We keep getting asked for the same thing by people who build packaging and assembly machines for cleanrooms: a compact guided air cylinder that pushes a tool back and forth and keeps it straight, with no guide beside it. Theirs run day and night, get driven hard into the ends of their stroke, and nobody looks at them until they stop. Plan on 1,200 a year. It's a mid-priced product: cost counts, but a cheap one that sheds dirt or comes back worn is no use to us.

Stroke is 50 mm. On 0.6 MPa it should push at least 1,000 N and pull 800 N, and it has to work from 0.1 to 1.0 MPa at up to 400 mm/s. It carries 20 kg lying flat, or lifts 50 kg upright, and stops those loads itself at full speed. With the 20 kg at full reach, the tool may drop 0.3 mm at most. Keep it within 170 mm long (retracted), 165 wide and 75 high, and under 4.5 kg. Air that leaks past a moving seal must not reach the room; customers have an extraction tube with an M5 fitting.

The machines are already drilled. The base takes four bolts, M8 from above or M10 from below, 66 mm across the stroke and 48 along it. Tools use four M10 on 130 x 40 mm. Both have 5 mm locating pins 66 mm apart. Air comes by Rc 1/4 fittings, from the top or from one side, and they'll want to slide in their usual 6 mm position switches. We're a precision machining shop: we can pay for one or two simple dies or moulds, not one for every piece, and one fitter builds each unit at a bench.

The designer's answer:

## What the loads come to

- **Force.** Upright, 50 kg and about 2 kg of moving parts weigh 510 N. The 1,000 N push sets the bore.
- **Side load.** 20 kg is 196 N at the tool face, 98 N on each of two guides. It is worst at full stroke.
- **End blows.** 22 kg at 0.4 m/s carries 1.8 J; 52 kg carries 4.2 J. Air at 1.0 MPa keeps pushing while the load stops.
- **Low pressure.** At 0.1 MPa the pull is small, so friction matters.

## Fitting cylinder and guides into 170 x 165 x 75

| Choice | Taken | Rejected, and why |
|---|---|---|
| Bore | 50 mm: 0.6 x 1,963 mm² = 1,178 N | 40 mm gives 754 N. 63 mm with the same 7 mm above and below is 77 mm high |
| Guide | a rod each side, in the cylinder's own block | A rail on top adds about 24 mm to 64 mm |
| Bushing places | two at the front, 15 mm apart | One at each end needs rods at least 50 mm out of the rear: 16 + 22 + 94 + 50 = 182 mm |
| Bushing type | ball | Plain bushes drag too much at 0.1 MPa (below) |

The base bolts, 33 mm off centre, must pass between cylinder and guide bores. With the rods 55 mm off centre, an 8.6 mm hole leaves 3.7 mm each to the cylinder and the guide bore. The block becomes 148 mm wide.

Its length is a stack: front seat 10.5, shoulder 2, bumper 4.5, stroke 50, magnet holder 2.5, piston 10.5, bumper 4.5, rear seat 9.5. That makes 94 mm. The piston bolt's head sinks into a pocket in the head cover, so it adds nothing.

## Keeping the tool straight

At full stroke the tool face is 88 mm ahead of the body. The bushing centres are 45 mm apart, the rear one 151 mm behind the load. The front one carries 98 x 151 / 45 = 329 N, about 350 N with the slide's own weight, against a static rating of about 800 N.

The dynamic rating, about 1,160 N, sets the spacing. Even with the load always at full reach, a front bushing should last (1,160 / 350)³ x 100 km = 3,640 km, or 36 million strokes out and back. That is over two years at one every two seconds. End to end, the bushings would put 475 N on the front one, which would last 15 million.

Plain bushes would bear at their outer ends, 75 mm apart, with 673 N in all. At a friction of 0.15 that is 101 N. With an estimated 60 N from the seals it takes 161 N of the 165 N pull at 0.1 MPa, which leaves next to nothing. Balls add only a few newtons.

The rods stand 37 mm out of the rear when retracted. At full stroke their ends are then still 2.6 mm behind the rear bushing.

On the bushings' centres a 20 mm rod bends 98 x 106² x 151 / (3 x 210,000 x 7,854) = 0.03 mm. Up to 0.034 mm of play, over the 75 mm between the bushings' outer ends, drops the tool about 0.06 mm. With the balls' own give I estimate 0.2 mm at worst.

The piston rod must not fight the guides. Its neck has 0.1 mm of room all round in the plate and is clamped last.

## Keeping leaked air out of the room

One rod seal would pass its leakage straight outside. I put two in series, with a chamber between them that vents through an M5 port.

The inner seal sits in the rod cover, the outer one in a separate relief block. If they were one piece, its flange would hide the retaining ring behind it.

The 22 mm between plate and body holds the 10 mm block, 8.8 mm for an 8 mm spanner on the piston rod, and a ramp that leads the seals onto the rod.

## Stopping the load

Each end has a urethane bumper, 4.5 mm thick on a 2.5 mm hub, so it can give 2 mm before metal meets. Its face is 793 mm². At an assumed modulus of 30 MPa, 30 x 793 / 4.5 = 5.3 kN/mm.

| Load at 400 mm/s and 1.0 MPa | Squeeze | Force |
|---|---|---|
| 20 kg, flat | 1.3 mm | 6.7 kN |
| 50 kg, going down | 1.8 mm | 9.6 kN |

The force passes through the cover and its ring into a 3 mm land of the body. Mean shear at the groove is 9,600 / (π x 55 x 3) = 19 MPa. Bending at the groove's corner is higher and decides the life.

The piston bolt, at 25 N m, clamps with about 12.5 kN. That exceeds the 7.6 kN that reaches it (9.6 less 2.0 from the air).

## Air ways

Each chamber has a top port and a plugged side port. Slanted 4 mm holes run from the top ports to the bore. At 400 mm/s the air in them averages 1,963 x 400 / 12.6 mm² = 62 m/s.

The rear side port sits 59 mm back, clear of the rear mounting thread. A lengthwise drilling links it to the top port, and a pressed ball closes that drilling.

## Pieces and how we make them

| Piece | Material | Process and what it asks |
|---|---|---|
| Body | 6063-T6 | Extruded, sawn, machined, honed, hard anodised. The die gives the switch grooves and T-slots over about 113 m a year |
| Tool plate | C45, nickel plated | Milled from flat bar in two set-ups |
| Guide rods | 100Cr6 | Turned, induction hardened, ground, chromed; balls run on them |
| Piston rod | C45 | Turned, flats milled, ground, chromed, polished for the seals |
| Covers, piston, magnet holder | 6061-T6, anodised | Turned from bar |
| Relief block | 6061-T6, anodised | Slice of square bar, turned and milled |
| Bumpers | TPU, 95 Shore A | Moulded; one mould serves both ends |

The plate is steel because it bends. If the tool adds no stiffness, 7.6 kN at its middle, between bolts 130 mm apart, gives 136 MPa across the centre hole. Aluminium would not stand that for long.

We buy the bushings, rod bush, seals, rings, magnet, screws, plugs and ball. There are no cables; switches bring their own.

## Building and servicing it

1. Fit the ball, side plugs, bushings and their rings. The rear bushings go up to their collars; a shouldered punch sets the depth of the front ones.
2. Fit the head cover with its bumper from the rear, then its ring.
3. Build the piston on its rod and push it in from the front. 20° lead-ins protect its seal.
4. Add the rod cover, its ring and the relief block.
5. Feed the guide rods in from the rear and add the plate. Tighten the guide bolts with the slide retracted, against a key in each rod's free end.
6. Tighten the plate bolt last, against a spanner on the piston rod.

Service runs the other way. The bolts are set in adhesive and need heat. Worn bushings are driven out through the 26 mm collar behind them.

## Check against the brief

| Target | Verdict |
|---|---|
| 50 mm stroke | Met: 67 - 17 = 50 mm from the magnet holder to the front bumper |
| 1,000 N push, 800 N pull at 0.6 MPa | Met: 1,178 and 990 N, less about 60 N of seal drag |
| Works at 0.1 MPa | To be tested: about 65 N of drag against 165 N |
| Holds 1.0 MPa | To be proof tested: the body's thinnest wall under pressure is 1.8 mm, hoop stress 15 MPa |
| 400 mm/s | To be tested |
| Lifts 50 kg | Met at 0.6 MPa: 570 N with drag, against 990 N even when it pulls |
| Carries 20 kg flat | To be tested: within the static rating, and good for 36 million strokes out and back by the dynamic one |
| Drop under 0.3 mm | To be tested: 0.2 mm estimated |
| Stops its loads | To be tested: 0.2 mm in hand with 50 kg going down, but not a blow for every stroke |
| Day and night running | Missed with the full loads on every stroke, see below; lighter duty to be tested |
| 170 x 165 x 75 mm | To be checked with the two changes below: 169 x 148 x 64 without them |
| Under 4.5 kg | To be weighed: 3.83 kg estimated, but 4.4 kg or more if the changes below fill the length |
| No leaked air in the room | To be tested |
| Sheds no dirt | Not shown: particles have to be counted on a running unit, against a cleanroom class that the buyer has yet to name |
| Bolts, pins, ports | Met: base 66 x 48 mm, 8.6 mm holes with M10 below; plate M10 on 130 x 40 mm; 5 mm pin holes 66 mm apart on both; Rc 1/4 on top and one side, M5 for extraction |
| Position switches | To be tested with the piston's magnet |
| One or two tools | Met: one die, one mould |
| One fitter at a bench | To be timed |
| Mid price | Not costed: pieces, tools and bench time have to be priced for 1,200 a year |

**Weak spots.** Full speed, 20 kg and 1.0 MPa together may wear out the ring lands after a few million strokes; faster or heavier work needs an outside shock absorber, though 50 kg should be stopped without one. The 50 kg blow squeezes a bumper by 40% and is no duty for every stroke. The bushing load and the drop are worked with the 20 kg at the tool face; each 10 mm that its centre lies further ahead adds 22 N to a front bushing. The buyer must tell us that distance, and life and drop be worked out again with it. The guide bores are not vented, so cleanliness there rests on the bushings' wipers and fluorinated grease; if the particle count is too high, these bores need extraction too. The rear face also has four M10 holes, but a bracket there must clear the guide rods.

## Full loads, day and night

The model that follows doesn't have these two changes yet. Both hold up its release.

- **Ring lands.** A land that breaks can let a cover fly out under pressure, and the load with it. Both lands must be thicker, worked out from the bending at the groove's corner with 9.6 kN on every stroke. The switch grooves leave only 1.4 mm of wall behind the ring grooves, which a thicker land doesn't mend, so the sum has to cover that wall too.
- **50 kg blow.** Each end needs an air cushion that slows the load ahead of the bumper; its length, weight and cost have to be worked out.

Both take length. They lengthen the piston rod by what the front end takes, and the body, which can fill the 37 mm where the rods stand out and the last 1 mm of the 170: 38 mm in all.

They also take weight. With all 38 mm filled, the body gains 5,200 mm² x 38 mm x 2.7 g/cm³ = 0.53 kg. That makes about 4.4 kg of the 4.5 allowed, before the longer piston rod, at 2.5 g per mm, and anything else that is added inside the bore.

design.py (build123d, millimetres) builds the pieces and their assembly, and ends with product, the parts list, where each made piece names the folder of its shop programs. Its other words: bodies: what moves as one, the first standing still; joins: how the copies of a body hold; joints: a tree, each at 0 in the pose drawn; flexible: thin and springy; stops: copies that meet at the end of a range; order: each copy with the way it comes from, and how far; show: about six seconds of the product at work; stands: false if it is held, hung or bolted down; mounted: what a wall, door or bench holds; carries: the load of its use; yearly: how many are made in a year; spec: the ratings, loads, sizes and flows of such a product; drives: what moves each axis; tools: tool points with their payload; tolerances: datums, sizes and fits that matter, by piece.

FILE: design.py
"""Compact guided air cylinder for cleanrooms: 50 mm bore, 50 mm stroke, ball bushing guides.

x runs along the stroke from the body's front face to its rear. It stands retracted.
Round pieces, the relief block and the tool plate are built along their own z, which points to the rear.
"""
from math import cos, pi, radians, sin, sqrt, tan

from build123d import *


# ---- Main sizes
BORE, STROKE = 50, 50
BODY_L, BODY_W, BODY_H = 94, 148, 64
AXIS_Z = BODY_H / 2
ROD_D, GUIDE_Y = 20, 55
PLATE_T, PLATE_W, PLATE_H, PLATE_GAP = 16, 146, 60, 22
GUIDE_OUT = 37  # the guide rods stand so far out of the rear face
RUN_FIT, SLIP_FIT = 0.03, 0.05  # clearances, off the shaft; the chrome brings the rods up to h6
EDGE, LEAD = 0.3, 0.5  # broken edge, lead-in chamfer
DRILL_POINT = 140

# ---- Threads: major diameter, pitch, tap drill
M4, M5, M10 = (4, 0.7, 3.3), (5, 0.8, 4.2), (10, 1.5, 8.5)
RC_QUARTER = (13.157, 1.337, 11.2)  # ISO 7-1 Rc 1/4, cut with a taper tap and drawn without its 1:16 taper

# ---- The body's extruded section; heights count from the bore's axis
CORNER_R, RIB_R, ROOT_R = 1.5, 0.4, 0.8
WALL_SLOPE = 1.5  # run of the low walls
PORT_LAND_Y, LOW_LAND_Z = 36, 28
RIB_Z, RIB_IN_Y, RIB_OUT_Y, RIB_SLOPE = 31.5, 8.2, 17.6, 0.7
SWITCH_Y, SWITCH_MOUTH = 12.9, 5.4
SWITCH_W, SWITCH_LIP, SWITCH_FLOOR_Z = 6.4, 1.2, 27  # undercut for 6 mm slide-in switches
CROWN_Z, CROWN_FOOT_Z, CROWN_R = 30, 28.3, 26
FAR_LAND_Y, CHANNEL_Z, CHANNEL_Y, RIDGE_Y = 26.5, 25, 58.5, 60.5
NOTCH_Y, NOTCH_TOP_Z, NOTCH_WALL_Z, NOTCH_FOOT_Z, LEDGE_Z, BOSS_R = 69.5, -6.5, -12, -16, -18, 14
TEE_Y, TEE_NECK, TEE_W, TEE_LIP, TEE_H, TEE_DEEP = 46, 8.5, 13.5, 4.5, 7.5, 13.5  # T-slots for M8 heads

# ---- Bores, seats and ring grooves
SEAT_D, FRONT_SEAT, REAR_SEAT = 52, 10.5, 9.5  # depths
SEAL_LEAD_ANGLE = 20  # on every edge that the front gasket or the piston seal is pushed over
GASKET_LEAD_D = 53.2  # takes the front gasket out of the ring groove
STOP_D, STOP_LAND = 51.4, 0.5  # the rod cover's chamfer stops on a cone; the piston seal passes it freely
PORT_RECESS_D = 53  # the front air way opens into it, clear of the piston seal
RING_LAND, COVER_LAND = 2, 3  # metal outside the bushing rings, and outside the cover rings, which take the bumpers' blows
COVER_RING = dict(groove=55, width=2.2, thick=2, beam=4.7, lug=6.7, eye=2.5)  # JIS B 2804, size 52
GUIDE_RING = dict(groove=31.4, width=1.35, thick=1.2, beam=3, lug=4.8, eye=2)  # JIS B 2804, size 30
RING_GAP_ANGLE, RING_EYE_ANGLE, RING_END_ANGLE = -30, 20, 12  # where the rear ring's gap lies; its eyes and ends from there
COVER_X = COVER_LAND + COVER_RING["width"]
BUSHING_D, BUSHING_L, BUSHING_PRESS, WIPER_D, BUSHINGS = 28, 30, 0.05, 25, 2  # ISO 10285 compact series in H7 seats, two to each rod
BUSHING_X = RING_LAND + GUIDE_RING["width"]
BUSHING_PITCH = 45  # between the centres of a rod's bushings: the wider, the less the front one carries
BUSHING_SEAT = BUSHING_X + (BUSHINGS - 1) * BUSHING_PITCH + BUSHING_L
GUIDE_MOUTH_D = 30
COLLAR_D, COLLAR_L = 26, 3  # the bushings are pressed up to it, and driven out through it
CORD, GLAND_W, GLAND_DEEP = 1.5, 2, 1.15  # O-rings and their grooves
REAR_GLAND_X = BODY_L - REAR_SEAT + 1.1

# ---- Mounting faces
MOUNT_X, MOUNT_PITCH, MOUNT_Y = 24, 48, 33
MOUNT_D, MOUNT_CBORE_D, MOUNT_CBORE = 8.6, 14, 9
MOUNT_THREAD = 20  # M10 from the underside
REAR_HOLE_Y, REAR_HOLE_Z = 65, 23
REAR_THREAD, REAR_DRILL = 22, 25
DOWEL_D, DOWEL_Y, DOWEL_SLOT_L = 5, 33, 6  # 5 H7 hole and slot, for ISO 2338 pins
DOWEL_DEEP, DOWEL_SLOT_DEEP, DOWEL_PILOT_D, DOWEL_PILOT = 8, 4, 4.8, 9
DOWEL_X = MOUNT_X + MOUNT_PITCH / 2  # on the underside
PLATE_HOLE_Y, PLATE_HOLE_Z = 65, 20

# ---- Air ways
TOP_PORT_X, TOP_PORT_Y = (14, BODY_L - 11), -47
SIDE_PORT_X, SIDE_PORT_Z = (12, 59), 21.5
PORT_MOUTH = 0.4
PORT_THREAD, PORT_DRILL = 13, 15  # to the tap's tip, with its gauge plane in the face: 9.6 of full thread
AIR_D, AIR_BELOW = 4, 12.7  # a slanted drilling to the bore, from each top port's wall below the fitting
AIR_ANGLE, AIR_DEEP = 53, 33
AIR_X = (TOP_PORT_X[0], BODY_L - REAR_SEAT - LEAD - AIR_D / 2)  # the rear one opens just ahead of the head cover
LINK_D = 4  # from the side ports to the top ports
LINK_ACROSS = BODY_W / 2 + TOP_PORT_Y + 1
LINK_ALONG = BODY_L - SIDE_PORT_X[1] + 2
BALL_D = 4.5  # pressed into the mouth of the lengthwise air way
BALL_SEAT_D, BALL_SEAT = 4.44, 3.5
BALL_X = BODY_L - BALL_SEAT + sqrt(BALL_D ** 2 - LINK_D ** 2) / 2
PLUG_SUNK, PLUG_KEY, PLUG_EDGE = 0.4, 6, 1
PLUG_L, PLUG_SOCKET = 8.9, 5

# ---- Bolts: ISO 4762 M10 x 20 and M4 x 12
BOLT_L, BOLT_HEAD_D, BOLT_HEAD_H, BOLT_KEY = 20, 16, 10, 8
BOLT_CLEAR_D, BOLT_CBORE_D, BOLT_CBORE = 11, 17.5, 10.5
ROD_THREAD, ROD_DRILL = 20, 24
SCREW_L, SCREW_HEAD_D, SCREW_HEAD_H, SCREW_KEY = 12, 7, 4, 3
SCREW_CLEAR_D, SCREW_CBORE_D, SCREW_CBORE = 4.5, 8, 4.4
SCREW_Y, SCREW_Z, SCREW_THREAD, SCREW_DRILL = 24.5, 21, 8, 10

# ---- Rods
PLATE_SEAT, NECK_L = 2, 2.5  # the rods' necks bear on the floors of seats in the plate
GUIDE_NECK_D, ROD_NECK_D, ROD_FLOAT = 18, 16, 0.2  # the piston rod finds its own centre
GUIDE_END = 0.6
GUIDE_SOCKET_AF, GUIDE_SOCKET, GUIDE_PILOT_D, GUIDE_PILOT = 8.1, 6, 8.2, 9  # ISO 4762 socket: an 8 mm ISO 2936 key holds the rod against its bolt
GUIDE_CHROME, GUIDE_H6 = 0.01, 0.013  # the coat on the balls' track, and the width of ISO 286 h6 there
GUIDE_OVER = RUN_FIT - 2 * GUIDE_CHROME  # the track may be ground so much over its drawn size
ROD_X = -PLATE_GAP - PLATE_SEAT
GUIDE_L = BODY_L + GUIDE_OUT - ROD_X
HEX_AF, HEX_END, WAIST_D, RAMP_ANGLE = 17, 9, 16.8, 30  # flats for a spanner 8 thick, and a ramp for the seals
WAIST_Z = HEX_END + (ROD_D - WAIST_D) / 2
RAMP_END = WAIST_Z + (ROD_D - WAIST_D) / 2 / tan(radians(RAMP_ANGLE))
SPIGOT_D, SPIGOT_L = 14, 6.5

# ---- Bumpers and the hubs that they snap on
BUMPER_D, BUMPER_BORE, BUMPER_RECESS_D, BUMPER_T, BUMPER_FOOT = 45, 28, 29.6, 4.5, 1.4  # urethane of 95 Shore A
BUMPER_SLOTS, BUMPER_SLOT_W, BUMPER_SLOT_DEEP, BUMPER_DRAFT = 4, 3, 0.8, 1
HUB_NECK_D, HUB_NECK_L, HUB_LIP_D, HUB_L, HUB_LEAD = 27.8, 1.6, 29.2, 2.5, 0.7
OVERTRAVEL = BUMPER_T - HUB_L  # a bumper gives so far before metal meets

# ---- Rod cover
NOSE_D, NOSE_L, NOSE_GLAND_Z = 34, 6.4, -4.9
FLANGE_T, FLANGE_GLAND_Z = FRONT_SEAT - COVER_X, 2
SHOULDER_D, SHOULDER_L = BUMPER_D, 2  # it backs the bumper, and air passes round it
ROD_CLEAR_D = 20.5
SEAL_D, SEAL_L, SEAL_GROOVE_W, SEAL_LIP = 26, 3.6, 4, 0.35  # U-ring 20 x 26
INNER_SEAL_Z = -5.2
SEAL_HEEL_PLAY, SEAL_LIP_T = 0.2, 1
BUSH_D, BUSH_L, BUSH_PRESS, BUSH_PLAY = 23, 10, 0.06, 0.03  # ISO 3547 wrapped bush
COVER_END = FLANGE_T + SHOULDER_L + HUB_L

# ---- Relief block
BLOCK_W, BLOCK_T, BLOCK_CORNER = 60, 10, 2
BLOCK_BOSS_D, BLOCK_BOSS_L = 40, 3.5
CHAMBER_Z, OUTER_SEAL_Z = -3.2, -8.6
RELIEF_THREAD, RELIEF_DRILL, RELIEF_MOUTH = 5, 7, 0.4  # M5 relief port
VENT_D, VENT_DEEP, VENT_CROSS_D, VENT_R, VENT_CROSS_DEEP = 2, 15, 2.5, 15.5, 2.8

# ---- Head cover
HEAD_T = REAR_SEAT - COVER_X
HEAD_BOSS_D, HEAD_BOSS_L, HEAD_POCKET_D = 28, 3, 19
HEAD_FOOT_D, HEAD_ROOT_R = HEAD_BOSS_D + 2 * HEAD_BOSS_L, 4  # the boss blends into the rim, inside the closed ring's lugs

# ---- Piston
HOLDER_D, HOLDER_T = 47, 2.5
MAGNET_D, MAGNET_BORE, MAGNET_T, MAGNET_PLAY = 49, 37, 3, 0.2
HOLDER_X = FRONT_SEAT + SHOULDER_L + BUMPER_T + STROKE
PISTON_X = HOLDER_X + HOLDER_T
HEAD_X = BODY_L - REAR_SEAT
PISTON_L = HEAD_X - BUMPER_T - PISTON_X
PISTON_D = 49.8
PISTON_GROOVE_D, PISTON_GROOVE_Z, PISTON_GROOVE_W = 40, 5, 3.8
PISTON_SEAL_W, PISTON_SEAL_FOOT, PISTON_SEAL_CROWN, PISTON_SEAL_SQUEEZE = 3.4, 1.5, 2.4, 0.6
PISTON_RECESS, PISTON_WEB = 4.5, 3
PISTON_BOLT_X = PISTON_X + PISTON_RECESS + PISTON_WEB
HEAD_POCKET_Z = PISTON_BOLT_X + BOLT_HEAD_H + OVERTRAVEL - HEAD_X  # the head cover's pocket clears the bolt
ROD_SHOULDER = HOLDER_X - ROD_X
ROD_L = ROD_SHOULDER + SPIGOT_L


class DrilledHole(BasePartObject):
    """A hole down -z that ends in the drill's point. wide: (diameter, depth) of its thread, reamed part or counterbore."""

    def __init__(self, d, depth, wide=None, mouth=0.0):
        r, top = d / 2, (wide[0] if wide else d) / 2
        corners = [(0, 0), (top + mouth, 0)] + [(top, -mouth)] * bool(mouth)
        if wide:
            corners += [(top, -wide[1]), (r, -wide[1])]
        corners += [(r, -depth), (0, -depth - r / tan(radians(DRILL_POINT / 2)))]
        half = Face(Wire.make_polygon([(x, 0, z) for x, z in corners]))
        super().__init__(Solid.revolve(half, 360, Axis.Z), mode=Mode.SUBTRACT)


class TappedHole(DrilledHole):
    def __init__(self, thread, length, depth, mouth=EDGE):
        super().__init__(thread[2], depth, (thread[0], length), mouth)


class Groove(BasePartObject):
    """A ring between two diameters, cut from z over a width."""

    def __init__(self, inner, outer, z, width):
        corners = [(inner / 2, 0, z), (outer / 2, 0, z), (outer / 2, 0, z + width), (inner / 2, 0, z + width)]
        super().__init__(Solid.revolve(Face(Wire.make_polygon(corners)), 360, Axis.Z), mode=Mode.SUBTRACT)


def rounded_outline(corners):
    """A sketch from corners (u, v, radius)."""
    with BuildSketch() as outline:
        with BuildLine():
            FilletPolyline([c[:2] for c in corners], radius=[c[2] for c in corners], close=True)
        make_face()
    return outline.sketch


def half_section(corners, plane=Plane.XZ):
    """A sketch to revolve, from corners (diameter, station)."""
    with BuildSketch(plane) as section:
        with BuildLine():
            Polyline([(d / 2, z) for d, z in corners], close=True)
        make_face()
    return section.sketch


def mirrored(corners):
    return [(-y, z, r) for y, z, r in reversed(corners)]


def switch_grooves(outer_z):
    """Two switch grooves with the crowned hollow between them, from -y to +y; outer_z: the height of their outer lips."""
    lip_z = RIB_Z - SWITCH_LIP
    undercut = (SWITCH_W - SWITCH_MOUTH) / 2
    half = [
        (RIB_IN_Y - RIB_SLOPE, CROWN_FOOT_Z, RIB_R), (RIB_IN_Y, RIB_Z, RIB_R),
        (SWITCH_Y - SWITCH_MOUTH / 2, RIB_Z, RIB_R), (SWITCH_Y - SWITCH_MOUTH / 2, lip_z, RIB_R),
        (SWITCH_Y - SWITCH_W / 2, lip_z - undercut, RIB_R), (SWITCH_Y - SWITCH_W / 2, SWITCH_FLOOR_Z, ROOT_R),
        (SWITCH_Y + SWITCH_W / 2, SWITCH_FLOOR_Z, ROOT_R), (SWITCH_Y + SWITCH_W / 2, lip_z - undercut, RIB_R),
        (SWITCH_Y + SWITCH_MOUTH / 2, lip_z, RIB_R), (SWITCH_Y + SWITCH_MOUTH / 2, outer_z, RIB_R)]
    return mirrored(half) + [(0, CROWN_Z, CROWN_R)] + half


def body_corners():
    """The extrusion's outline as (y, z, radius), clockwise from the top corner on the ports' side."""
    side, top = BODY_W / 2, BODY_H / 2
    port_land = [(-side, top, CORNER_R), (-PORT_LAND_Y, top, ROOT_R), (-PORT_LAND_Y + WALL_SLOPE, LOW_LAND_Z, ROOT_R),
                 (-RIB_OUT_Y - RIB_SLOPE, LOW_LAND_Z, RIB_R), (-RIB_OUT_Y, RIB_Z, RIB_R)]
    channel = [(FAR_LAND_Y, RIB_Z, RIB_R), (FAR_LAND_Y + WALL_SLOPE, CHANNEL_Z, ROOT_R), (CHANNEL_Y, CHANNEL_Z, CORNER_R),
               (RIDGE_Y, top, ROOT_R), (side, top, CORNER_R)]
    notch = [(side, NOTCH_TOP_Z, BOSS_R), (NOTCH_Y, NOTCH_WALL_Z, CORNER_R), (NOTCH_Y, NOTCH_FOOT_Z, ROOT_R),
             (side, LEDGE_Z, CORNER_R), (side, -top, CORNER_R)]
    tee = [(TEE_NECK / 2, TEE_DEEP), (TEE_NECK / 2, TEE_LIP + TEE_H), (TEE_W / 2, TEE_LIP + TEE_H), (TEE_W / 2, TEE_LIP),
           (TEE_NECK / 2, TEE_LIP), (TEE_NECK / 2, 0)]
    tee = [(TEE_Y + y, z - top, LEAD) for y, z in tee[::-1] + [(-y, z) for y, z in tee]]
    underside = [(y, -z, r) for y, z, r in reversed(switch_grooves(top))]
    return port_land + switch_grooves(RIB_Z) + channel + notch + tee + underside + mirrored(notch + tee)


def air_way(x):
    """Start and direction of the slanted drilling at x. It starts inside a top port."""
    way = Vector(0, cos(radians(AIR_ANGLE)), -sin(radians(AIR_ANGLE)))
    return Vector(x, TOP_PORT_Y + RC_QUARTER[2] / 2, BODY_H / 2 - AIR_BELOW) - way * AIR_D, way


def seal_lead(wide, narrow, x):
    """Corners (diameter, station) of a seal's lead-in that begins at x."""
    return [(wide, x), (narrow, x + (wide - narrow) / 2 / tan(radians(SEAL_LEAD_ANGLE)))]


def bore_entry():
    """Corners of the mouth's lead-in, of the one behind the ring groove, and of the way from the cover's stop past the air way into the bore."""
    cone = FRONT_SEAT - EDGE - SLIP_FIT / 2
    land = cone + (SEAT_D - STOP_D) / 2
    recess = land + STOP_LAND + (PORT_RECESS_D - STOP_D) / 2
    throat = [(SEAT_D, cone), (STOP_D, land), (STOP_D, land + STOP_LAND), (PORT_RECESS_D, recess),
              *seal_lead(PORT_RECESS_D, BORE, AIR_X[0] + AIR_D / 2 + EDGE)]
    return seal_lead(SEAT_D + 2 * LEAD, SEAT_D, 0), seal_lead(GASKET_LEAD_D, SEAT_D, COVER_X), throat


def dowel_hole_and_slot(face):
    """Cuts the locating hole at -u of a mounting face and returns the sketch of its slot at +u."""
    with Locations(face), Locations((-DOWEL_Y, 0)):
        DrilledHole(DOWEL_PILOT_D, DOWEL_PILOT, (DOWEL_D, DOWEL_DEEP), EDGE)
    with BuildSketch(face) as slot, Locations((DOWEL_Y, 0)):
        SlotOverall(DOWEL_SLOT_L, DOWEL_D)
    return slot.sketch


def make_body():
    """Origin: on the bore's axis in the front face."""
    front = Plane((0, 0, 0), x_dir=(0, 1, 0), z_dir=(-1, 0, 0))
    rear = Plane.YZ.offset(BODY_L)
    top = Plane.XY.offset(BODY_H / 2)
    under = Plane((DOWEL_X, 0, -BODY_H / 2), x_dir=(0, 1, 0), z_dir=(0, 0, -1))
    side = Plane.XZ.offset(BODY_W / 2)
    mouth, gasket_lead, throat = bore_entry()
    with BuildPart() as body:
        extrude(Plane.YZ * rounded_outline(body_corners()), BODY_L, dir=(1, 0, 0))

        # cylinder bore with a cover seat at each end
        bore = [(0, 0), *mouth, (SEAT_D, COVER_X), *gasket_lead, *throat,
                (BORE, HEAD_X), (SEAT_D, HEAD_X), (SEAT_D, BODY_L - LEAD), (SEAT_D + 2 * LEAD, BODY_L), (0, BODY_L)]
        revolve(half_section(bore, Plane.YX), Axis.X, mode=Mode.SUBTRACT)
        with Locations(Plane.YZ):
            for x in (COVER_LAND, BODY_L - COVER_X):
                Groove(BORE, COVER_RING["groove"], x, COVER_RING["width"])
            Groove(BORE, SEAT_D + 2 * GLAND_DEEP, REAR_GLAND_X, GLAND_W)

        # guide bores: the bushings stand between a ring and a collar
        guide = [(0, 0), (GUIDE_MOUTH_D + 2 * LEAD, 0), (GUIDE_MOUTH_D, LEAD), (GUIDE_MOUTH_D, BUSHING_X), (BUSHING_D + 2 * LEAD, BUSHING_X),
                 (BUSHING_D, BUSHING_X + LEAD), (BUSHING_D, BUSHING_SEAT), (COLLAR_D, BUSHING_SEAT), (COLLAR_D, BUSHING_SEAT + COLLAR_L),
                 (GUIDE_MOUTH_D, BUSHING_SEAT + COLLAR_L), (GUIDE_MOUTH_D, BODY_L - LEAD), (GUIDE_MOUTH_D + 2 * LEAD, BODY_L), (0, BODY_L)]
        for y in (-GUIDE_Y, GUIDE_Y):
            revolve(Pos(0, y, 0) * half_section(guide, Plane.YX), Axis((0, y, 0), (1, 0, 0)), mode=Mode.SUBTRACT)
        with Locations(Plane.YZ), GridLocations(2 * GUIDE_Y, 0, 2, 1):
            Groove(COLLAR_D, GUIDE_RING["groove"], RING_LAND, GUIDE_RING["width"])

        # mounting holes
        with Locations(top), Locations((DOWEL_X, 0)), GridLocations(MOUNT_PITCH, 2 * MOUNT_Y, 2, 2):
            DrilledHole(MOUNT_D, BODY_H, (MOUNT_CBORE_D, MOUNT_CBORE))
        with Locations(under), GridLocations(2 * MOUNT_Y, MOUNT_PITCH, 2, 2):
            TappedHole(M10, MOUNT_THREAD, MOUNT_THREAD + 1)
        with Locations(rear), GridLocations(2 * REAR_HOLE_Y, 2 * REAR_HOLE_Z, 2, 2):
            TappedHole(M10, REAR_THREAD, REAR_DRILL)
        for face in (rear, under):
            extrude(dowel_hole_and_slot(face), DOWEL_SLOT_DEEP, dir=-face.z_dir, mode=Mode.SUBTRACT)
        with Locations(front), GridLocations(2 * SCREW_Y, 2 * SCREW_Z, 2, 2):
            TappedHole(M4, SCREW_THREAD, SCREW_DRILL)

        # ports and air ways
        with Locations(top), Locations(*[(x, TOP_PORT_Y) for x in TOP_PORT_X]):
            TappedHole(RC_QUARTER, PORT_THREAD, PORT_DRILL, PORT_MOUTH)
        with Locations(side), Locations(*[(x, SIDE_PORT_Z) for x in SIDE_PORT_X]):
            TappedHole(RC_QUARTER, PORT_THREAD, PORT_DRILL, PORT_MOUTH)
            DrilledHole(LINK_D, LINK_ACROSS)
        with Locations(rear), Locations((TOP_PORT_Y, SIDE_PORT_Z)):
            DrilledHole(LINK_D, LINK_ALONG, (BALL_SEAT_D, BALL_SEAT), EDGE)
        with Locations(*[Plane(start, z_dir=-way) for start, way in map(air_way, AIR_X)]):
            DrilledHole(AIR_D, AIR_D + AIR_DEEP)
    return body.part


def make_tool_plate():
    """Origin: the middle of the rear face."""
    tool_face = Plane((0, 0, -PLATE_T), x_dir=(1, 0, 0), z_dir=(0, 0, -1))
    with BuildPart() as plate:
        with BuildSketch() as outline:
            Rectangle(PLATE_W, PLATE_H)
            chamfer(outline.vertices(), EDGE)
        extrude(amount=-PLATE_T)
        chamfer(plate.edges().filter_by(Plane.XY), EDGE)
        for face in (Plane.XY, tool_face):
            with Locations(face), GridLocations(2 * PLATE_HOLE_Y, 2 * PLATE_HOLE_Z, 2, 2):
                DrilledHole(M10[0], PLATE_T, mouth=LEAD)  # tapped through
        with Locations(tool_face), GridLocations(GUIDE_Y, 0, 3, 1):
            DrilledHole(BOLT_CLEAR_D, PLATE_T, (BOLT_CBORE_D, BOLT_CBORE), EDGE)
        with GridLocations(2 * GUIDE_Y, 0, 2, 1):
            DrilledHole(BOLT_CLEAR_D, PLATE_T, (GUIDE_NECK_D, PLATE_SEAT), EDGE)
        DrilledHole(BOLT_CLEAR_D, PLATE_T, (ROD_NECK_D + ROD_FLOAT, PLATE_SEAT), EDGE)
        extrude(dowel_hole_and_slot(tool_face), DOWEL_SLOT_DEEP, dir=(0, 0, 1), mode=Mode.SUBTRACT)
    return plate.part


def make_guide_rod():
    d, neck = ROD_D - RUN_FIT, GUIDE_NECK_D - RUN_FIT
    with BuildPart() as rod:
        revolve(half_section([(0, 0), (neck - 2 * EDGE, 0), (neck, EDGE), (neck, NECK_L), (d, NECK_L + (d - neck) / 2),
                              (d, GUIDE_L - GUIDE_END), (d - 2 * GUIDE_END, GUIDE_L), (0, GUIDE_L)]))
        with Locations(Rot(180, 0, 0)):
            TappedHole(M10, ROD_THREAD, ROD_DRILL, LEAD)
        with Locations((0, 0, GUIDE_L)):
            DrilledHole(GUIDE_PILOT_D, GUIDE_PILOT, mouth=GUIDE_END)
        with BuildSketch(Plane.XY.offset(GUIDE_L)):
            RegularPolygon(GUIDE_SOCKET_AF / 2, 6, major_radius=False)
        extrude(amount=-GUIDE_SOCKET, mode=Mode.SUBTRACT)
    return rod.part


def make_piston_rod():
    d, spigot = ROD_D - RUN_FIT, SPIGOT_D - RUN_FIT
    with BuildPart() as rod:
        revolve(half_section([(0, 0), (ROD_NECK_D - 2 * EDGE, 0), (ROD_NECK_D, EDGE), (ROD_NECK_D, NECK_L), (d - 2 * LEAD, NECK_L),
                              (d, NECK_L + LEAD), (d, HEX_END), (WAIST_D, WAIST_Z), (d, RAMP_END),
                              (d, ROD_SHOULDER - EDGE), (d - 2 * EDGE, ROD_SHOULDER), (spigot, ROD_SHOULDER),
                              (spigot, ROD_L - LEAD), (spigot - 2 * LEAD, ROD_L), (0, ROD_L)]))
        with BuildSketch():
            Circle(ROD_D)
            RegularPolygon(HEX_AF / 2, 6, major_radius=False, mode=Mode.SUBTRACT)
        extrude(amount=WAIST_Z, mode=Mode.SUBTRACT)
        with Locations(Rot(180, 0, 0), Pos(0, 0, ROD_L)):
            TappedHole(M10, ROD_THREAD, ROD_DRILL)
    return rod.part


def make_rod_cover():
    """Origin: the face that bears on the retaining ring."""
    nose, flange, foot = NOSE_D - SLIP_FIT, SEAT_D - SLIP_FIT, FLANGE_T + SHOULDER_L
    with BuildPart() as cover:
        revolve(half_section([
            (ROD_CLEAR_D + 2 * EDGE, -NOSE_L), (nose - 2 * LEAD, -NOSE_L), (nose, LEAD - NOSE_L), (nose, 0),
            (flange - 2 * EDGE, 0), (flange, EDGE), (flange, FLANGE_T - EDGE), (flange - 2 * EDGE, FLANGE_T),
            (SHOULDER_D, FLANGE_T), (SHOULDER_D, foot), (HUB_LIP_D, foot), (HUB_LIP_D, COVER_END - HUB_LEAD), (HUB_LIP_D - 2 * HUB_LEAD, COVER_END),
            (BUSH_D + 2 * LEAD, COVER_END), (BUSH_D, COVER_END - LEAD), (BUSH_D, COVER_END - BUSH_L),
            (ROD_CLEAR_D, COVER_END - BUSH_L), (ROD_CLEAR_D, EDGE - NOSE_L)]))
        Groove(NOSE_D - 2 * GLAND_DEEP, SEAT_D, NOSE_GLAND_Z, GLAND_W)
        Groove(SEAT_D - 2 * GLAND_DEEP, SEAT_D, FLANGE_GLAND_Z, GLAND_W)
        Groove(HUB_NECK_D, BUMPER_D, foot, HUB_NECK_L)
        Groove(ROD_D, SEAL_D, INNER_SEAL_Z, SEAL_GROOVE_W)
    return cover.part


def make_relief_block():
    """Origin: the middle of the face that bears on the body. The relief port points along +y."""
    front = Plane((0, 0, -BLOCK_T), x_dir=(1, 0, 0), z_dir=(0, 0, -1))
    with BuildPart() as block:
        with BuildSketch() as outline:
            Rectangle(BLOCK_W, BLOCK_W)
            chamfer(outline.vertices(), BLOCK_CORNER)
        extrude(amount=-BLOCK_T)
        revolve(half_section([(0, 0), (BLOCK_BOSS_D, 0), (BLOCK_BOSS_D, BLOCK_BOSS_L - LEAD),
                              (BLOCK_BOSS_D - 2 * LEAD, BLOCK_BOSS_L), (0, BLOCK_BOSS_L)]))
        revolve(half_section([(0, -BLOCK_T), (ROD_CLEAR_D + 2 * EDGE, -BLOCK_T), (ROD_CLEAR_D, EDGE - BLOCK_T), (ROD_CLEAR_D, CHAMBER_Z),
                              (NOSE_D, CHAMBER_Z), (NOSE_D, BLOCK_BOSS_L - LEAD), (NOSE_D + 2 * LEAD, BLOCK_BOSS_L), (0, BLOCK_BOSS_L)]),
                mode=Mode.SUBTRACT)
        Groove(ROD_D, SEAL_D, OUTER_SEAL_Z, SEAL_GROOVE_W)
        with Locations(front), GridLocations(2 * SCREW_Y, 2 * SCREW_Z, 2, 2):
            DrilledHole(SCREW_CLEAR_D, BLOCK_T, (SCREW_CBORE_D, SCREW_CBORE))
        # the port vents the chamber between the two rod seals
        with Locations(Plane((0, BLOCK_W / 2, -BLOCK_T / 2), z_dir=(0, 1, 0))):
            TappedHole(M5, RELIEF_THREAD, RELIEF_DRILL, RELIEF_MOUTH)
            DrilledHole(VENT_D, VENT_DEEP)
        with Locations((0, VENT_R, CHAMBER_Z)):
            DrilledHole(VENT_CROSS_D, VENT_CROSS_DEEP)
    return block.part


def make_head_cover():
    """Origin: the face that bears on the shoulder in the body."""
    rim = SEAT_D - SLIP_FIT
    with BuildPart() as cover:
        revolve(half_section([
            (0, HEAD_POCKET_Z), (HEAD_POCKET_D, HEAD_POCKET_Z), (HEAD_POCKET_D, EDGE - HUB_L), (HEAD_POCKET_D + 2 * EDGE, -HUB_L),
            (HUB_LIP_D - 2 * HUB_LEAD, -HUB_L), (HUB_LIP_D, HUB_LEAD - HUB_L), (HUB_LIP_D, 0), (rim - 2 * LEAD, 0), (rim, LEAD),
            (rim, HEAD_T - EDGE), (rim - 2 * EDGE, HEAD_T), (HEAD_FOOT_D, HEAD_T),
            (HEAD_BOSS_D, HEAD_T + HEAD_BOSS_L), (0, HEAD_T + HEAD_BOSS_L)]))
        fillet(cover.edges().filter_by_position(Axis.Z, HEAD_T, HEAD_T).filter_by(GeomType.CIRCLE).sort_by(SortBy.RADIUS)[0], HEAD_ROOT_R)
        Groove(HUB_NECK_D, BUMPER_D, -HUB_NECK_L, HUB_NECK_L)
    return cover.part


def make_piston():
    hub, hub_l = MAGNET_BORE - MAGNET_PLAY, MAGNET_T + MAGNET_PLAY
    gland, floor = SPIGOT_D + 2 * GLAND_DEEP, PISTON_RECESS + PISTON_WEB
    with BuildPart() as piston:
        revolve(half_section([
            (gland + 2 * EDGE, 0), (hub - 2 * LEAD, 0), (hub, LEAD), (hub, hub_l), (PISTON_D - 2 * EDGE, hub_l), (PISTON_D, hub_l + EDGE),
            (PISTON_D, PISTON_L - LEAD), (PISTON_D - 2 * LEAD, PISTON_L),
            (BOLT_CBORE_D + 2 * EDGE, PISTON_L), (BOLT_CBORE_D, PISTON_L - EDGE), (BOLT_CBORE_D, floor),
            (BOLT_CLEAR_D, floor), (BOLT_CLEAR_D, PISTON_RECESS), (SPIGOT_D, PISTON_RECESS), (SPIGOT_D, GLAND_W), (gland, GLAND_W), (gland, EDGE)]))
        Groove(PISTON_GROOVE_D, BORE, PISTON_GROOVE_Z, PISTON_GROOVE_W)
    return piston.part


def make_magnet_holder():
    with BuildPart() as holder:
        with BuildSketch():
            Circle(HOLDER_D / 2)
            Circle(SPIGOT_D / 2, mode=Mode.SUBTRACT)
        extrude(amount=HOLDER_T)
        chamfer(holder.edges().filter_by(GeomType.CIRCLE), EDGE)
    return holder.part


def make_bumper():
    """Its foot, on z = 0, snaps behind the lip of a cover's hub. The slots let air under a piston that rests on it."""
    lean = 2 * BUMPER_T * tan(radians(BUMPER_DRAFT))
    with BuildPart() as bumper:
        revolve(half_section([(BUMPER_BORE, 0), (BUMPER_D, 0), (BUMPER_D - lean, BUMPER_T), (BUMPER_RECESS_D + lean, BUMPER_T),
                              (BUMPER_RECESS_D, BUMPER_FOOT), (BUMPER_BORE, BUMPER_FOOT)]))
        with BuildSketch(Plane.XY.offset(BUMPER_T)), PolarLocations(BUMPER_D / 2, BUMPER_SLOTS, 45):
            Rectangle(BUMPER_D / 2, BUMPER_SLOT_W)
        extrude(amount=-BUMPER_SLOT_DEEP, mode=Mode.SUBTRACT)
    return bumper.part


# ---- Bought parts

def make_ball_bushing():
    """Sleeve with a wiper sunk in each end; its ball circuits stay undrawn."""
    d = BUSHING_D + BUSHING_PRESS
    with BuildPart() as bushing:
        revolve(half_section([(ROD_D, LEAD), (WIPER_D, LEAD), (WIPER_D, 0), (d - 2 * EDGE, 0), (d, EDGE),
                              (d, BUSHING_L - EDGE), (d - 2 * EDGE, BUSHING_L), (WIPER_D, BUSHING_L),
                              (WIPER_D, BUSHING_L - LEAD), (ROD_D, BUSHING_L - LEAD)]))
    return bushing.part


def make_rod_bush():
    """As pressed in; the grease pockets in its bore stay undrawn."""
    with BuildPart() as bush:
        with BuildSketch():
            Circle((BUSH_D + BUSH_PRESS) / 2)
            Circle((ROD_D + BUSH_PLAY) / 2, mode=Mode.SUBTRACT)
        extrude(amount=BUSH_L)
        chamfer(bush.edges().filter_by(GeomType.CIRCLE), EDGE)
    return bush.part


def make_retaining_ring(groove, width, thick, beam, lug, eye):
    """As it lies in its groove, with the gap toward +x."""
    r, eye_r, gap = groove / 2, 0.45 * lug, groove * tan(radians(RING_END_ANGLE))
    with BuildPart() as ring:
        with BuildSketch():
            Circle(r)
            with Locations((beam / 4, 0)):
                Circle(r - 0.75 * beam, mode=Mode.SUBTRACT)
            lugs = PolarLocations(r - lug + eye_r, 2, -RING_EYE_ANGLE, 2 * RING_EYE_ANGLE, endpoint=True)
            with lugs:
                Circle(eye_r)
                Circle(eye / 2, mode=Mode.SUBTRACT)
            Polygon((0, 0), (groove, -gap), (groove, gap), align=None, mode=Mode.SUBTRACT)
        extrude(amount=thick)
    return ring.part


def make_rod_seal():
    """U-ring with its lips as moulded, open toward +z."""
    inner, outer = ROD_D - 2 * SEAL_LIP, SEAL_D + 2 * SEAL_LIP
    heel_in, heel_out = ROD_D + SEAL_HEEL_PLAY, SEAL_D - SEAL_HEEL_PLAY
    with BuildPart() as seal:
        revolve(half_section([(heel_in, 0), (heel_out, 0), (heel_out, SEAL_L / 2), (outer, SEAL_L), (outer - 2 * SEAL_LIP_T, SEAL_L),
                              ((ROD_D + SEAL_D) / 2, 0.6 * SEAL_L), (inner + 2 * SEAL_LIP_T, SEAL_L), (inner, SEAL_L), (heel_in, SEAL_L / 2)]))
    return seal.part


def make_piston_seal():
    """Narrow seal with a round crown and recessed sides, as moulded."""
    root, crown = PISTON_GROOVE_D / 2, BORE / 2 + PISTON_SEAL_SQUEEZE
    w, c, foot = PISTON_SEAL_W / 2, PISTON_SEAL_CROWN / 2, root + PISTON_SEAL_FOOT
    with BuildPart() as seal:
        with BuildSketch(Plane.XZ):
            with BuildLine():
                Polyline((crown - c, c), (foot, c), (foot, w), (root, w), (root, -w), (foot, -w), (foot, -c), (crown - c, -c))
                ThreePointArc((crown - c, -c), (crown, 0), (crown - c, c))
            make_face()
        revolve()
    return seal.part


def make_o_ring(bore):
    with BuildPart() as ring:
        Torus((bore + CORD) / 2, CORD / 2)
    return ring.part


def make_magnet():
    with BuildPart() as magnet:
        with BuildSketch():
            Circle(MAGNET_D / 2)
            Circle(MAGNET_BORE / 2, mode=Mode.SUBTRACT)
        extrude(amount=MAGNET_T)
        chamfer(magnet.edges().filter_by(GeomType.CIRCLE), EDGE)
    return magnet.part


def make_socket_screw(d, length, head_d, head_h, key):
    tip, crown = min(0.12 * d, 0.6), head_h / 10
    with BuildPart() as screw:
        revolve(half_section([(0, -length), (d - 2 * tip, -length), (d, tip - length), (d, 0), (head_d, 0),
                              (head_d, head_h - crown), (head_d - 2 * crown, head_h), (0, head_h)]))
        with BuildSketch(Plane.XY.offset(head_h)):
            RegularPolygon(key / 2, 6, major_radius=False)
        extrude(amount=-0.55 * head_h, mode=Mode.SUBTRACT)
    return screw.part


def make_plug():
    """R 1/4 socket plug; its taper is left out"""
    d, face = RC_QUARTER[0], RC_QUARTER[0] - 2 * PLUG_EDGE
    with BuildPart() as plug:
        revolve(half_section([(0, -PLUG_L), (face, -PLUG_L), (d, PLUG_EDGE - PLUG_L), (d, -PLUG_EDGE), (face, 0), (0, 0)]))
        with BuildSketch():
            RegularPolygon(PLUG_KEY / 2, 6, major_radius=False)
        extrude(amount=-PLUG_SOCKET, mode=Mode.SUBTRACT)
        DrilledHole(PLUG_KEY - PLUG_EDGE, PLUG_SOCKET, mouth=PLUG_EDGE + 0.1)
    return plug.part


def make_ball():
    with BuildPart() as ball:
        Sphere(BALL_D / 2)
    return ball.part


def at(x, y=0, z=0, way=1, turn=0):
    """A place beside the bore's axis at station x. The piece's z points to the rear, or with way = -1 to the front."""
    return Plane((x, y, AXIS_Z + z), x_dir=(0, 1, 0), z_dir=(way, 0, 0)).location * Rot(0, 0, turn)

GUIDES = (-GUIDE_Y, GUIDE_Y)
SCREW_PLACES = [(y, z) for y in (-SCREW_Y, SCREW_Y) for z in (-SCREW_Z, SCREW_Z)]
TOOL_X = -PLATE_GAP - PLATE_T
REAR_GASKET, FRONT_GASKET, NOSE_GASKET = SEAT_D, SEAT_D - 2 * CORD, NOSE_D - 2 * CORD  # O-ring bores

if __name__ == "__main__":
    guide_rod, bumper, bushing, rod_seal, plug = make_guide_rod(), make_bumper(), make_ball_bushing(), make_rod_seal(), make_plug()
    cover_ring, guide_ring = make_retaining_ring(**COVER_RING), make_retaining_ring(**GUIDE_RING)
    bolt = make_socket_screw(M10[0], BOLT_L, BOLT_HEAD_D, BOLT_HEAD_H, BOLT_KEY)
    screw = make_socket_screw(M4[0], SCREW_L, SCREW_HEAD_D, SCREW_HEAD_H, SCREW_KEY)
    assembly = Compound(children=[
        Location((0, 0, AXIS_Z)) * make_body(),  # Body-1
        *[Location((x, PLUG_SUNK - BODY_W / 2, AXIS_Z + SIDE_PORT_Z), (90, 0, 0)) * plug for x in SIDE_PORT_X],  # Port plug
        at(BALL_X, TOP_PORT_Y, SIDE_PORT_Z) * make_ball(),  # Sealing ball-1
        *[at(BUSHING_X + k * BUSHING_PITCH, y) * bushing for k in range(BUSHINGS) for y in GUIDES],  # Ball bushing
        *[at(BUSHING_X - GUIDE_RING["thick"], y, turn=-90) * guide_ring for y in GUIDES],  # Bushing ring
        at(COVER_X) * make_rod_cover(),  # Rod cover-1
        at(HEAD_X) * make_head_cover(),  # Head cover-1
        at(COVER_X - COVER_RING["thick"], turn=-90) * cover_ring,  # Cover ring-1
        at(BODY_L - COVER_X, turn=RING_GAP_ANGLE) * cover_ring,  # Cover ring-2
        at(FRONT_SEAT + SHOULDER_L) * bumper,  # Bumper-1
        at(HEAD_X, way=-1) * bumper,  # Bumper-2
        at(COVER_X + FLANGE_GLAND_Z + GLAND_W / 2) * make_o_ring(FRONT_GASKET),  # Front gasket-1
        at(REAR_GLAND_X + GLAND_W / 2) * make_o_ring(REAR_GASKET),  # Rear gasket-1
        at(COVER_X + NOSE_GLAND_Z + GLAND_W / 2) * make_o_ring(NOSE_GASKET),  # Block gasket-1
        at(COVER_X + COVER_END - BUSH_L) * make_rod_bush(),  # Rod bush-1
        at(COVER_X + INNER_SEAL_Z) * rod_seal,  # Rod seal-1
        at(OUTER_SEAL_Z) * rod_seal,  # Rod seal-2
        at(0) * make_relief_block(),  # Relief block-1
        *[at(SCREW_CBORE - BLOCK_T, y, z, way=-1) * screw for y, z in SCREW_PLACES],  # Block screw
        at(ROD_X) * make_piston_rod(),  # Piston rod-1
        at(HOLDER_X) * make_magnet_holder(),  # Magnet holder-1
        at(PISTON_X) * make_magnet(),  # Magnet ring-1
        at(PISTON_X) * make_piston(),  # Piston-1
        at(PISTON_X + GLAND_W / 2) * make_o_ring(SPIGOT_D),  # Piston gasket-1
        at(PISTON_X + PISTON_GROOVE_Z + PISTON_GROOVE_W / 2) * make_piston_seal(),  # Piston seal-1
        at(PISTON_BOLT_X) * bolt,  # Piston bolt-1
        at(-PLATE_GAP) * make_tool_plate(),  # Tool plate-1
        *[at(ROD_X, y) * guide_rod for y in GUIDES],  # Guide rod
        *[at(TOOL_X + BOLT_CBORE, y, way=-1) * bolt for y in GUIDES],  # Guide rod bolt
        at(TOOL_X + BOLT_CBORE, way=-1) * bolt,  # Plate bolt-1
    ])

FRONT, REAR = [-1, 0, 0], [1, 0, 0]
WORKING_MPA, MOST_MPA = 0.6, 1.0
PISTON_AREA = pi * BORE ** 2 / 4
PUSH, MOST_PUSH = round(WORKING_MPA * PISTON_AREA), round(MOST_MPA * PISTON_AREA)
PORT_Z = BODY_H - 3
GUIDE_FOOT, GUIDE_TRACK = [(GUIDE_NECK_D + M10[0]) / 4, 0, 0], [(ROD_D - RUN_FIT) / 2, 0, GUIDE_L / 2]

# There are no cables or boards. Supply: dry, oil-free air, 0.1 to 1.0 MPa, from an outside five-port valve.
# The rear port extends the plate, the front port retracts it; the M5 port pipes away what passes the inner rod seal.
# It is greased for life at assembly with fluorinated (PFPE) cleanroom grease; the seals then drag about 60 N, against a pull of 165 N at 0.1 MPa.
product = {
    "name": "Guided air cylinder for cleanrooms, 50 mm bore, 50 mm stroke",
    "yearly": 1200,
    "pieces": {
        "Body": {"folder": "body", "material": "aluminium 6063-T6", "finish": "anodised aluminium"},
        "Tool plate": {"folder": "tool_plate", "material": "steel C45", "finish": "nickel"},
        "Guide rod": {"folder": "guide_rod", "material": "bearing steel 100Cr6", "finish": "chrome"},
        "Piston rod": {"folder": "piston_rod", "material": "steel C45", "finish": "chrome"},
        "Rod cover": {"folder": "rod_cover", "material": "aluminium 6061-T6", "finish": "anodised aluminium"},
        "Relief block": {"folder": "relief_block", "material": "aluminium 6061-T6", "finish": "anodised aluminium"},
        "Head cover": {"folder": "head_cover", "material": "aluminium 6061-T6", "finish": "anodised aluminium"},
        "Piston": {"folder": "piston", "material": "aluminium 6061-T6", "finish": "anodised aluminium"},
        "Magnet holder": {"folder": "magnet_holder", "material": "aluminium 6061-T6", "finish": "anodised aluminium"},
        "Bumper": {"folder": "bumper", "material": "TPU", "finish": "#d8c48a plastic"},
        "Ball bushing": {"bought": "linear ball bushing KH2030-PP, 20 x 28 x 30, sealed, filled with PFPE grease", "material": "steel", "finish": "steel", "grams": 33},
        "Rod bush": {"bought": "wrapped bronze bush with grease pockets ISO 3547 20 x 23 x 10", "material": "phosphor bronze", "finish": "bronze", "grams": 8},
        "Cover ring": {"bought": "internal retaining ring (circlip) JIS B 2804 52 x 2", "material": "spring steel", "finish": "blackened steel", "flexible": True},
        "Bushing ring": {"bought": "internal retaining ring (circlip) JIS B 2804 30 x 1.2", "material": "spring steel", "finish": "blackened steel", "flexible": True},
        "Rod seal": {"bought": "pneumatic U-ring rod seal 20 x 26 x 3.6, NBR", "material": "rubber NBR", "finish": "black rubber"},
        "Piston seal": {"bought": "pneumatic piston seal 50 x 40 x 3.4, double acting, NBR", "material": "rubber NBR", "finish": "black rubber"},
        "Rear gasket": {"bought": f"ORING {REAR_GASKET:g}x{CORD}", "material": "rubber NBR"},
        "Front gasket": {"bought": f"ORING {FRONT_GASKET:g}x{CORD}", "material": "rubber NBR"},
        "Block gasket": {"bought": f"ORING {NOSE_GASKET:g}x{CORD}", "material": "rubber NBR"},
        "Piston gasket": {"bought": f"ORING {SPIGOT_D:g}x{CORD}", "material": "rubber NBR"},
        "Magnet ring": {"bought": "bonded ferrite ring magnet 49 x 37 x 3, axially magnetised", "material": "ferrite", "finish": "dark grey plastic", "grams": 9},
        "Piston bolt": {"bought": "ISO4762 M10x20"},
        "Plate bolt": {"bought": "ISO4762 M10x20"},
        "Guide rod bolt": {"bought": "ISO4762 M10x20"},
        "Block screw": {"bought": "ISO4762 M4x12"},
        "Port plug": {"bought": "hexagon socket taper plug R 1/4 with thread sealant", "material": "steel", "finish": "nickel", "grams": 6,
                      "threads": [{"male": True, "d": RC_QUARTER[0], "pitch": RC_QUARTER[1], "from": [0, 0, 0], "to": [0, 0, -PLUG_L]}]},
        "Sealing ball": {"bought": f"BALL {BALL_D}", "material": "stainless steel 420"},
    },
    "bodies": {
        "body": ["Body-1"],
        "slide": ["Tool plate-1", "Guide rod-1", "Guide rod-2", "Guide rod bolt-1", "Guide rod bolt-2", "Plate bolt-1", "Piston rod-1",
                  "Magnet holder-1", "Magnet ring-1", "Piston-1", "Piston gasket-1", "Piston seal-1", "Piston bolt-1"],
    },
    "joins": [
        ["Sealing ball-1", "Body-1", "press"],
        *[[f"Ball bushing-{k}", "Body-1", "press"] for k in (1, 2, 3, 4)],
        ["Rod bush-1", "Rod cover-1", "press"],
        ["Bumper-1", "Rod cover-1", "snap"],
        ["Bumper-2", "Head cover-1", "snap"],
        # thread-locking adhesive; 43 N m on the bolts in the plate, 25 N m on the piston bolt, 2 N m on the block's screws
        ["Plate bolt-1", "Piston rod-1", "glue"],
        ["Piston bolt-1", "Piston rod-1", "glue"],
        *[[f"Guide rod bolt-{k}", f"Guide rod-{k}", "glue"] for k in (1, 2)],
        *[[f"Block screw-{k}", "Body-1", "glue"] for k in (1, 2, 3, 4)],
    ],
    "joints": [{"name": "stroke", "type": "slide", "on": "body", "moves": "slide", "at": [0, 0, AXIS_Z], "axis": FRONT, "range": [0, STROKE]}],
    "stops": [
        {"joint": "stroke", "at": 0, "between": ["Piston-1", "Bumper-2"]},
        {"joint": "stroke", "at": STROKE, "between": ["Magnet holder-1", "Bumper-1"]},
    ],
    # these are the pushes at 0.6 and 1.0 MPa; the rod's section leaves pulls of 990 and 1649 N
    "drives": [{"joint": "stroke", "by": ["Body-1", "Piston-1"], "rated": PUSH, "peak": MOST_PUSH, "speed": 400}],
    # The load across the rods; upright it lifts 50 kg. At 400 mm/s and 1.0 MPa a bumper (5.3 kN/mm) gives 1.3 mm under these 20 kg (1.8 J)
    # and 1.8 mm under 50 kg going down (4.2 J), of the 2 mm that it has.
    "tools": [{"on": "Tool plate-1", "at": [TOOL_X, 0, AXIS_Z], "payload_kg": 20}],
    "order": [
        {"put": ["Body-1"]},
        {"put": ["Sealing ball-1"], "from": REAR, "travel": 15},
        {"put": ["Port plug-1", "Port plug-2"], "from": [0, -1, 0], "travel": 20},
        {"put": ["Ball bushing-3", "Ball bushing-4"], "from": FRONT, "travel": 90},
        {"put": ["Ball bushing-1", "Ball bushing-2"], "from": FRONT, "travel": 45},
        {"put": ["Bushing ring-1", "Bushing ring-2"], "from": FRONT, "travel": 15},
        {"put": ["Rear gasket-1"], "from": REAR, "travel": 20},  # every O-ring goes in with a film of grease
        {"group": "head cover", "steps": [
            {"put": ["Head cover-1"]},
            {"put": ["Bumper-2"], "from": FRONT, "travel": 15}]},
        {"put": ["@head cover"], "from": REAR, "travel": 25},
        {"put": ["Cover ring-2"], "from": REAR, "travel": 15},
        {"group": "piston", "steps": [
            {"put": ["Piston-1"]},
            {"put": ["Piston seal-1"], "from": REAR, "travel": 20},  # its groove and its recessed sides are packed with grease
            {"put": ["Magnet ring-1", "Piston gasket-1"], "from": FRONT, "travel": 15},
            {"put": ["Magnet holder-1"], "from": FRONT, "travel": 15},
            {"put": ["Piston rod-1"], "from": FRONT, "travel": 20},
            {"put": ["Piston bolt-1"], "from": REAR, "travel": 35}]},
        {"put": ["@piston"], "from": FRONT, "travel": 100},  # 3 g of grease on the bore, its lead-ins and the rod
        {"group": "rod cover", "steps": [
            {"put": ["Rod cover-1"]},
            {"put": ["Rod bush-1"], "from": REAR, "travel": 20},
            {"put": ["Rod seal-1"], "from": FRONT, "travel": 15},  # its hollow and the bush's pockets are filled with grease
            {"put": ["Front gasket-1", "Block gasket-1"], "from": FRONT, "travel": 20},
            {"put": ["Bumper-1"], "from": REAR, "travel": 15}]},
        {"put": ["@rod cover"], "from": FRONT, "travel": 50},
        {"put": ["Cover ring-1"], "from": FRONT, "travel": 40},
        {"group": "relief block", "steps": [
            {"put": ["Relief block-1"]},
            {"put": ["Rod seal-2"], "from": FRONT, "travel": 15}]},  # its hollow is filled with grease
        {"put": ["@relief block"], "from": FRONT, "travel": 40},
        {"put": [f"Block screw-{k}" for k in (1, 2, 3, 4)], "from": FRONT, "travel": 40},
        # The bushings align the greased guide rods: the bolts are tightened with the slide retracted, against a key in each rod's free end.
        {"put": ["Guide rod-1", "Guide rod-2"], "from": REAR, "travel": 130},
        {"put": ["Tool plate-1"], "from": FRONT, "travel": 15},
        {"put": ["Guide rod bolt-1", "Guide rod bolt-2"], "from": FRONT, "travel": 40},
        {"put": ["Plate bolt-1"], "from": FRONT, "travel": 40},  # last, against a spanner on the piston rod
    ],
    "show": [
        {"move": {"stroke": STROKE}, "seconds": 1.2},
        {"move": {"stroke": STROKE}, "seconds": 0.6},
        {"move": {"stroke": 0}, "seconds": 1.2},
        {"move": {"stroke": 0}, "seconds": 0.6},
        {"move": {"stroke": STROKE}, "seconds": 0.8},
        {"move": {"stroke": STROKE}, "seconds": 0.6},
        {"move": {"stroke": 0}, "seconds": 1.0},
    ],
    # the ground size of the guide rods' track, which the chrome brings to 20 h6
    "tolerances": {"Guide rod": {"datums": [GUIDE_FOOT, GUIDE_TRACK],
                                 "features": [{"at": GUIDE_TRACK, "size": [round(GUIDE_OVER - GUIDE_H6, 3), round(GUIDE_OVER, 3)], "ra": 0.4}]}},
    "stands": False,
    "mounted": ["Body-1"],
    "carries": [{"on": ["Tool plate-1"], "newtons": 196}],
    "spec": {
        "size": [BODY_L + GUIDE_OUT - TOOL_X, BODY_W, BODY_H],
        "grams": 3830,
        "mates": [["Body-1", "Rc1/4"], ["Body-1", "M10"], ["Tool plate-1", "M10"], ["Relief block-1", "M5"]],
        "work": [{"drive": "stroke", "by": "fluid", "out": "stroke", "travel": STROKE, "newtons": 0.7 * PUSH, "rated": PUSH}],
        "loads": [{"in": "Body-1", "bar": 10 * MOST_MPA},
                  {"joint": "stroke", "newtons": MOST_PUSH},
                  {"on": "Tool plate-1", "newtons": 196, "way": [0, 0, -1], "at": [TOOL_X, 0, AXIS_Z]}],
        "flows": [
            {"of": "air", "bar": 10 * MOST_MPA, "in": [TOP_PORT_X[1], TOP_PORT_Y, PORT_Z], "out": [TOP_PORT_X[1], -(BORE + BUMPER_D) / 4, AXIS_Z], "bore": 3.5},
            {"of": "air", "bar": 10 * MOST_MPA, "in": [TOP_PORT_X[0], TOP_PORT_Y, PORT_Z], "out": [HOLDER_X - 10, -BORE / 2 + 5, AXIS_Z], "bore": 3.5},
            {"of": "air", "bar": 0.1, "in": [CHAMBER_Z + 1, 0, AXIS_Z + VENT_R - 2], "out": [-BLOCK_T / 2, 0, AXIS_Z + BLOCK_W / 2 - 2], "bore": 1.5}],
    },
}
